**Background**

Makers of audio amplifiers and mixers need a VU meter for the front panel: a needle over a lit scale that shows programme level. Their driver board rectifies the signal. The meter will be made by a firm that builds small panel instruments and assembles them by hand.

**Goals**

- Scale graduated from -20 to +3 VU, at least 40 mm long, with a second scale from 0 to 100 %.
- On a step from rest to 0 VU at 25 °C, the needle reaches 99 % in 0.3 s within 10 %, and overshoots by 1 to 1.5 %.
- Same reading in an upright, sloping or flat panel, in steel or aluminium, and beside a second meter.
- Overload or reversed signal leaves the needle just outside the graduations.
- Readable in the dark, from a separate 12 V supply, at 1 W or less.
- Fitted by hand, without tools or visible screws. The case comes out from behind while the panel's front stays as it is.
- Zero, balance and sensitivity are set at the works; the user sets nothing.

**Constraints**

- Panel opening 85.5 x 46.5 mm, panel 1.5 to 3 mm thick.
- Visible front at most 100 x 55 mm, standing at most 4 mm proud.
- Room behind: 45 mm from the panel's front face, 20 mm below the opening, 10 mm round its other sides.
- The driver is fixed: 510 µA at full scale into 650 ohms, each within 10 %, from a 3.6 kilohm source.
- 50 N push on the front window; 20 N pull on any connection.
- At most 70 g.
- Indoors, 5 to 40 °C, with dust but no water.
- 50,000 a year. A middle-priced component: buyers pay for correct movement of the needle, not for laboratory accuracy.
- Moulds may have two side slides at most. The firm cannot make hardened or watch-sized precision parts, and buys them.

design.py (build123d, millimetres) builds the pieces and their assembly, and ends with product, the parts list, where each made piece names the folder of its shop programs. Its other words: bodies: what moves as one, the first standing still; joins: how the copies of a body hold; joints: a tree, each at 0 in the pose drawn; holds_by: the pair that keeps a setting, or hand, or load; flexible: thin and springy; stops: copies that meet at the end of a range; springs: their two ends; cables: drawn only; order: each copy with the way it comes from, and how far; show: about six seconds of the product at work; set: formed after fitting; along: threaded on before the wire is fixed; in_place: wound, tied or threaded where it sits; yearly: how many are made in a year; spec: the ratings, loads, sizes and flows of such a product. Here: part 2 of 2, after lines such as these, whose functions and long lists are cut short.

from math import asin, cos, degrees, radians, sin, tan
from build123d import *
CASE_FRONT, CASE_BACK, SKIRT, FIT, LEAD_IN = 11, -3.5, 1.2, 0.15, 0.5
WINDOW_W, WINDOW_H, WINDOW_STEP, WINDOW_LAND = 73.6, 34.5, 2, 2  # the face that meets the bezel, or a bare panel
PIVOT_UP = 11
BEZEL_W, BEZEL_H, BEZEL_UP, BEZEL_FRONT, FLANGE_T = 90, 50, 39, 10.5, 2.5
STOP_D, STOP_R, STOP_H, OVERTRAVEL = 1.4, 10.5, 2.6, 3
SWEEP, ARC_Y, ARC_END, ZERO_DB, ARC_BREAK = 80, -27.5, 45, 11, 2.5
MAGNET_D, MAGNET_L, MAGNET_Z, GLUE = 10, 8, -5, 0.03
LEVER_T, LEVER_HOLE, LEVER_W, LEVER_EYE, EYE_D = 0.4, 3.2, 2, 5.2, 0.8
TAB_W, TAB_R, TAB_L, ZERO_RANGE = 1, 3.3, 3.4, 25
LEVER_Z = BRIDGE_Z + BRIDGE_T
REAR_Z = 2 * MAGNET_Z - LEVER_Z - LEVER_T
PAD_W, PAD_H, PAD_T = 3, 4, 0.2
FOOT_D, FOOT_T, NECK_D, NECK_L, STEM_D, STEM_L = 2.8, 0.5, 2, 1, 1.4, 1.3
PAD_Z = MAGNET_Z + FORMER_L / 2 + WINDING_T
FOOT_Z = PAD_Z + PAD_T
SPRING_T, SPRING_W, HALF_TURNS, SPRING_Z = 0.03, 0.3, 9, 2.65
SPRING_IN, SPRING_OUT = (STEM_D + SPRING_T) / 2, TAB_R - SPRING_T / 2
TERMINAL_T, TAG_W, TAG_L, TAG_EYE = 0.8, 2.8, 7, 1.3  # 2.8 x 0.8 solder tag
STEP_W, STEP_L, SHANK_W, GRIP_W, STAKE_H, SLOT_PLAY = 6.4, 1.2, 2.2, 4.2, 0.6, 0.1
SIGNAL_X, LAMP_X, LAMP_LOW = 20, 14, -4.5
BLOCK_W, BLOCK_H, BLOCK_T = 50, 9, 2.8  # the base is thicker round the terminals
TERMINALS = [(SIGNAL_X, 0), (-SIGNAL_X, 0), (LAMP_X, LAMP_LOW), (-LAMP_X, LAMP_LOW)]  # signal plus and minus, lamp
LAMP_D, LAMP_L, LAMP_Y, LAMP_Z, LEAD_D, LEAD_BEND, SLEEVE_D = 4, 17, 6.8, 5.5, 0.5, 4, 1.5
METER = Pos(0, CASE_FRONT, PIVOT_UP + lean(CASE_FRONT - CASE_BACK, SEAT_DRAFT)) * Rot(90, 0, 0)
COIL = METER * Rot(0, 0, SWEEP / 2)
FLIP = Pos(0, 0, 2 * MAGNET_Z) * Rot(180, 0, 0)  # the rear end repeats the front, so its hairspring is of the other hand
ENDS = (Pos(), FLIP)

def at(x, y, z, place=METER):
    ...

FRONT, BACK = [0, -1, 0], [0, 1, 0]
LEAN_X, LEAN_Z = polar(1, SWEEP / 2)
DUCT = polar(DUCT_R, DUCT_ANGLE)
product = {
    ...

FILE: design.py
    "joints": [
        {"name": "needle", "type": "hinge", "on": "case", "moves": "coil", "at": at(0, 0, MAGNET_Z), "axis": BACK,
         "range": [-OVERTRAVEL, SWEEP + OVERTRAVEL], "holds_by": "load"},
        {"name": "zero", "type": "hinge", "on": "case", "moves": "zero lever", "at": at(0, 0, LEVER_Z), "axis": BACK,
         "range": [-ZERO_RANGE, ZERO_RANGE], "holds_by": ["Spring washer-1", "Spring anchor-1"]},
    ],
    "stops": [
        *[{"joint": "needle", "at": end, "between": ["Pointer-1", "Base-1"]} for end in (-OVERTRAVEL, SWEEP + OVERTRAVEL)],
        *[{"joint": "zero", "at": end, "between": ["Spring anchor-1", "Bridge-1"]} for end in (-ZERO_RANGE, ZERO_RANGE)],
    ],
    "springs": [
        {"copy": f"Hairspring-{n}", "from": [body, at(0, SPRING_OUT, SPRING_Z, METER * end)], "to": ["coil", at(0, -SPRING_IN, SPRING_Z, METER * end)]}
        for n, body, end in ((1, "zero lever", Pos()), (2, "case", FLIP))
    ],
    # Terminal 1, red lead, rear anchor and hairspring, winding, front hairspring, zero lever, black lead, terminal 2
    "cables": [
        # The winding's own ends, of 0.025 wire, are drawn thicker
        *[{"d": 0.1, "finish": "copper", "through": [["coil", at(0, PAD_H / 2 + 1, PAD_Z, COIL * end), way],
                                                     ["coil", at(0, FOOT_D / 2 - 0.2, FOOT_Z + FOOT_T, COIL * end), [-v for v in way]]]}
          for end, way in zip(ENDS, (FRONT, BACK))],
        {"d": 0.7, "finish": "red plastic", "through": [
            ["case", at(0, LEVER_EYE, REAR_Z), BACK], ["case", at(4, LEVER_EYE - 1, REAR_Z - 1.5), [1, 0, 0]],
            ["case", at(*DUCT, REAR_Z + 3), FRONT], ["case", at(*DUCT, 0), FRONT], ["case", at(LAMP_X, DUCT[1], 2), [1, 0, 0]],
            ["case", at(*TERMINALS[0], LAMP_Z), [0, 0, -1]]]},
        {"d": 0.7, "finish": "black plastic", "through": [
            ["zero lever", at(0, -LEVER_EYE, LEVER_Z + LEVER_T), FRONT], ["case", at(-5.5, -4, 8), [-1, 0, 1]],
            ["case", at(-LAMP_X, 2.8, 7.2), [-1, 0, 0]], ["case", at(*TERMINALS[1], LAMP_Z), [0, 0, -1]]]},
    ],
    "order": [
        {"put": ["Base-1"]},
        {"put": [f"Terminal-{n}" for n in (1, 2, 3, 4)], "from": BACK, "travel": 25},
        {"put": ["Dial-1"], "from": FRONT, "travel": 10},
        *[{"group": f"pivot {n}", "steps": [{"put": [f"Pivot base-{n}"]}, {"put": [f"Pivot-{n}"], "from": way, "travel": 5}]}
          for n, way in ((1, FRONT), (2, BACK))],
        {"group": "coil", "steps": [
            {"put": ["Former-1"]},
            {"put": ["Winding-1"], "in_place": "wound"},
            *[{"put": [copy], "from": way, "travel": 5} for n, way in ((1, FRONT), (2, BACK)) for copy in (f"Pad-{n}", f"@pivot {n}")],
            {"put": ["Pointer-1"], "from": FRONT, "travel": 5},
            {"put": ["Balance weight-1"], "from": [LEAN_X, 0, -LEAN_Z], "travel": 6},
            {"put": ["Hairspring-1"], "from": FRONT, "travel": 5},
            {"put": ["Hairspring-2"], "from": BACK, "travel": 5},
            {"put": ["Core magnet-1"], "from": [LEAN_Z, 0, LEAN_X], "travel": 15}]},
        *[{"group": f"bearing {n}", "steps": [{"put": [f"Bearing screw-{n}"]}, {"put": [f"Jewel-{n}"], "from": way, "travel": 3},
                                              {"put": [f"Damping fluid-{n}"], "in_place": "poured"}]}
          for n, way in ((1, BACK), (2, FRONT))],
        {"group": "movement", "steps": [
            {"put": ["Frame-1"]},
            {"put": ["@coil"], "from": FRONT, "travel": 25},
            {"put": ["Bridge-1"], "from": FRONT, "travel": 10},
            {"put": ["Bridge screw-1", "Bridge screw-2"], "from": FRONT, "travel": 10},
            {"put": ["@bearing 2"], "from": BACK, "travel": 10},
            {"put": ["@bearing 1"], "from": FRONT, "travel": 10},
            *[{"put": [copy], "from": BACK, "travel": 10} for copy in ("Insulating washer-1", "Spring anchor-2", "Insulating bush-1", "Lock nut-1")],
            *[{"put": [copy], "from": FRONT, "travel": 10} for copy in ("Spring anchor-1", "Spring washer-1", "Shoulder nut-1")],
            {"put": ["Yoke-1"], "from": BACK, "travel": 25}]},
        {"put": ["@movement"], "from": FRONT, "travel": 30},
        {"put": ["Frame screw-1", "Frame screw-2"], "from": FRONT, "travel": 20},
        {"group": "lamp", "steps": [{"put": ["Lamp-1"]}, {"put": ["Sleeve-1", "Sleeve-2"], "along": "Lamp-1"}]},
        {"put": ["@lamp"], "path": [[0, 0, 2], [0, -15, 0]]},
        {"put": ["Cover-1"], "from": FRONT, "travel": 20},
        # The bezel is latched on for packing; the fitter unlatches it, clips it into the panel and pushes the case home from behind
        {"put": ["Bezel-1"], "from": FRONT, "travel": 25},
    ],

    "spec": {"size": [BEZEL_W, None, BEZEL_UP + BEZEL_H / 2], "grams": 62, "volts": 12, "watts": 0.5,  # the supply is the lamp's
             "loads": [{"on": "Cover-1", "newtons": 50, "way": BACK, "at": at(0, BEZEL_UP - PIVOT_UP, CASE_FRONT + WINDOW_STEP)},
                       {"on": "Terminal-1", "newtons": 20, "way": BACK, "at": at(*TERMINALS[0], -BLOCK_T - STEP_L - TAG_L / 2)}]},
    "show": [
        {"light": True, "seconds": 0.8},
        *[{"move": {"needle": angle}, "seconds": seconds} for angle, seconds in
          ((51, 0.7), (25, 0.6), (60, 0.5), (35, 0.6), (SWEEP, 0.7), (42, 0.7), (55, 0.4), (0, 1))],
    ],
}
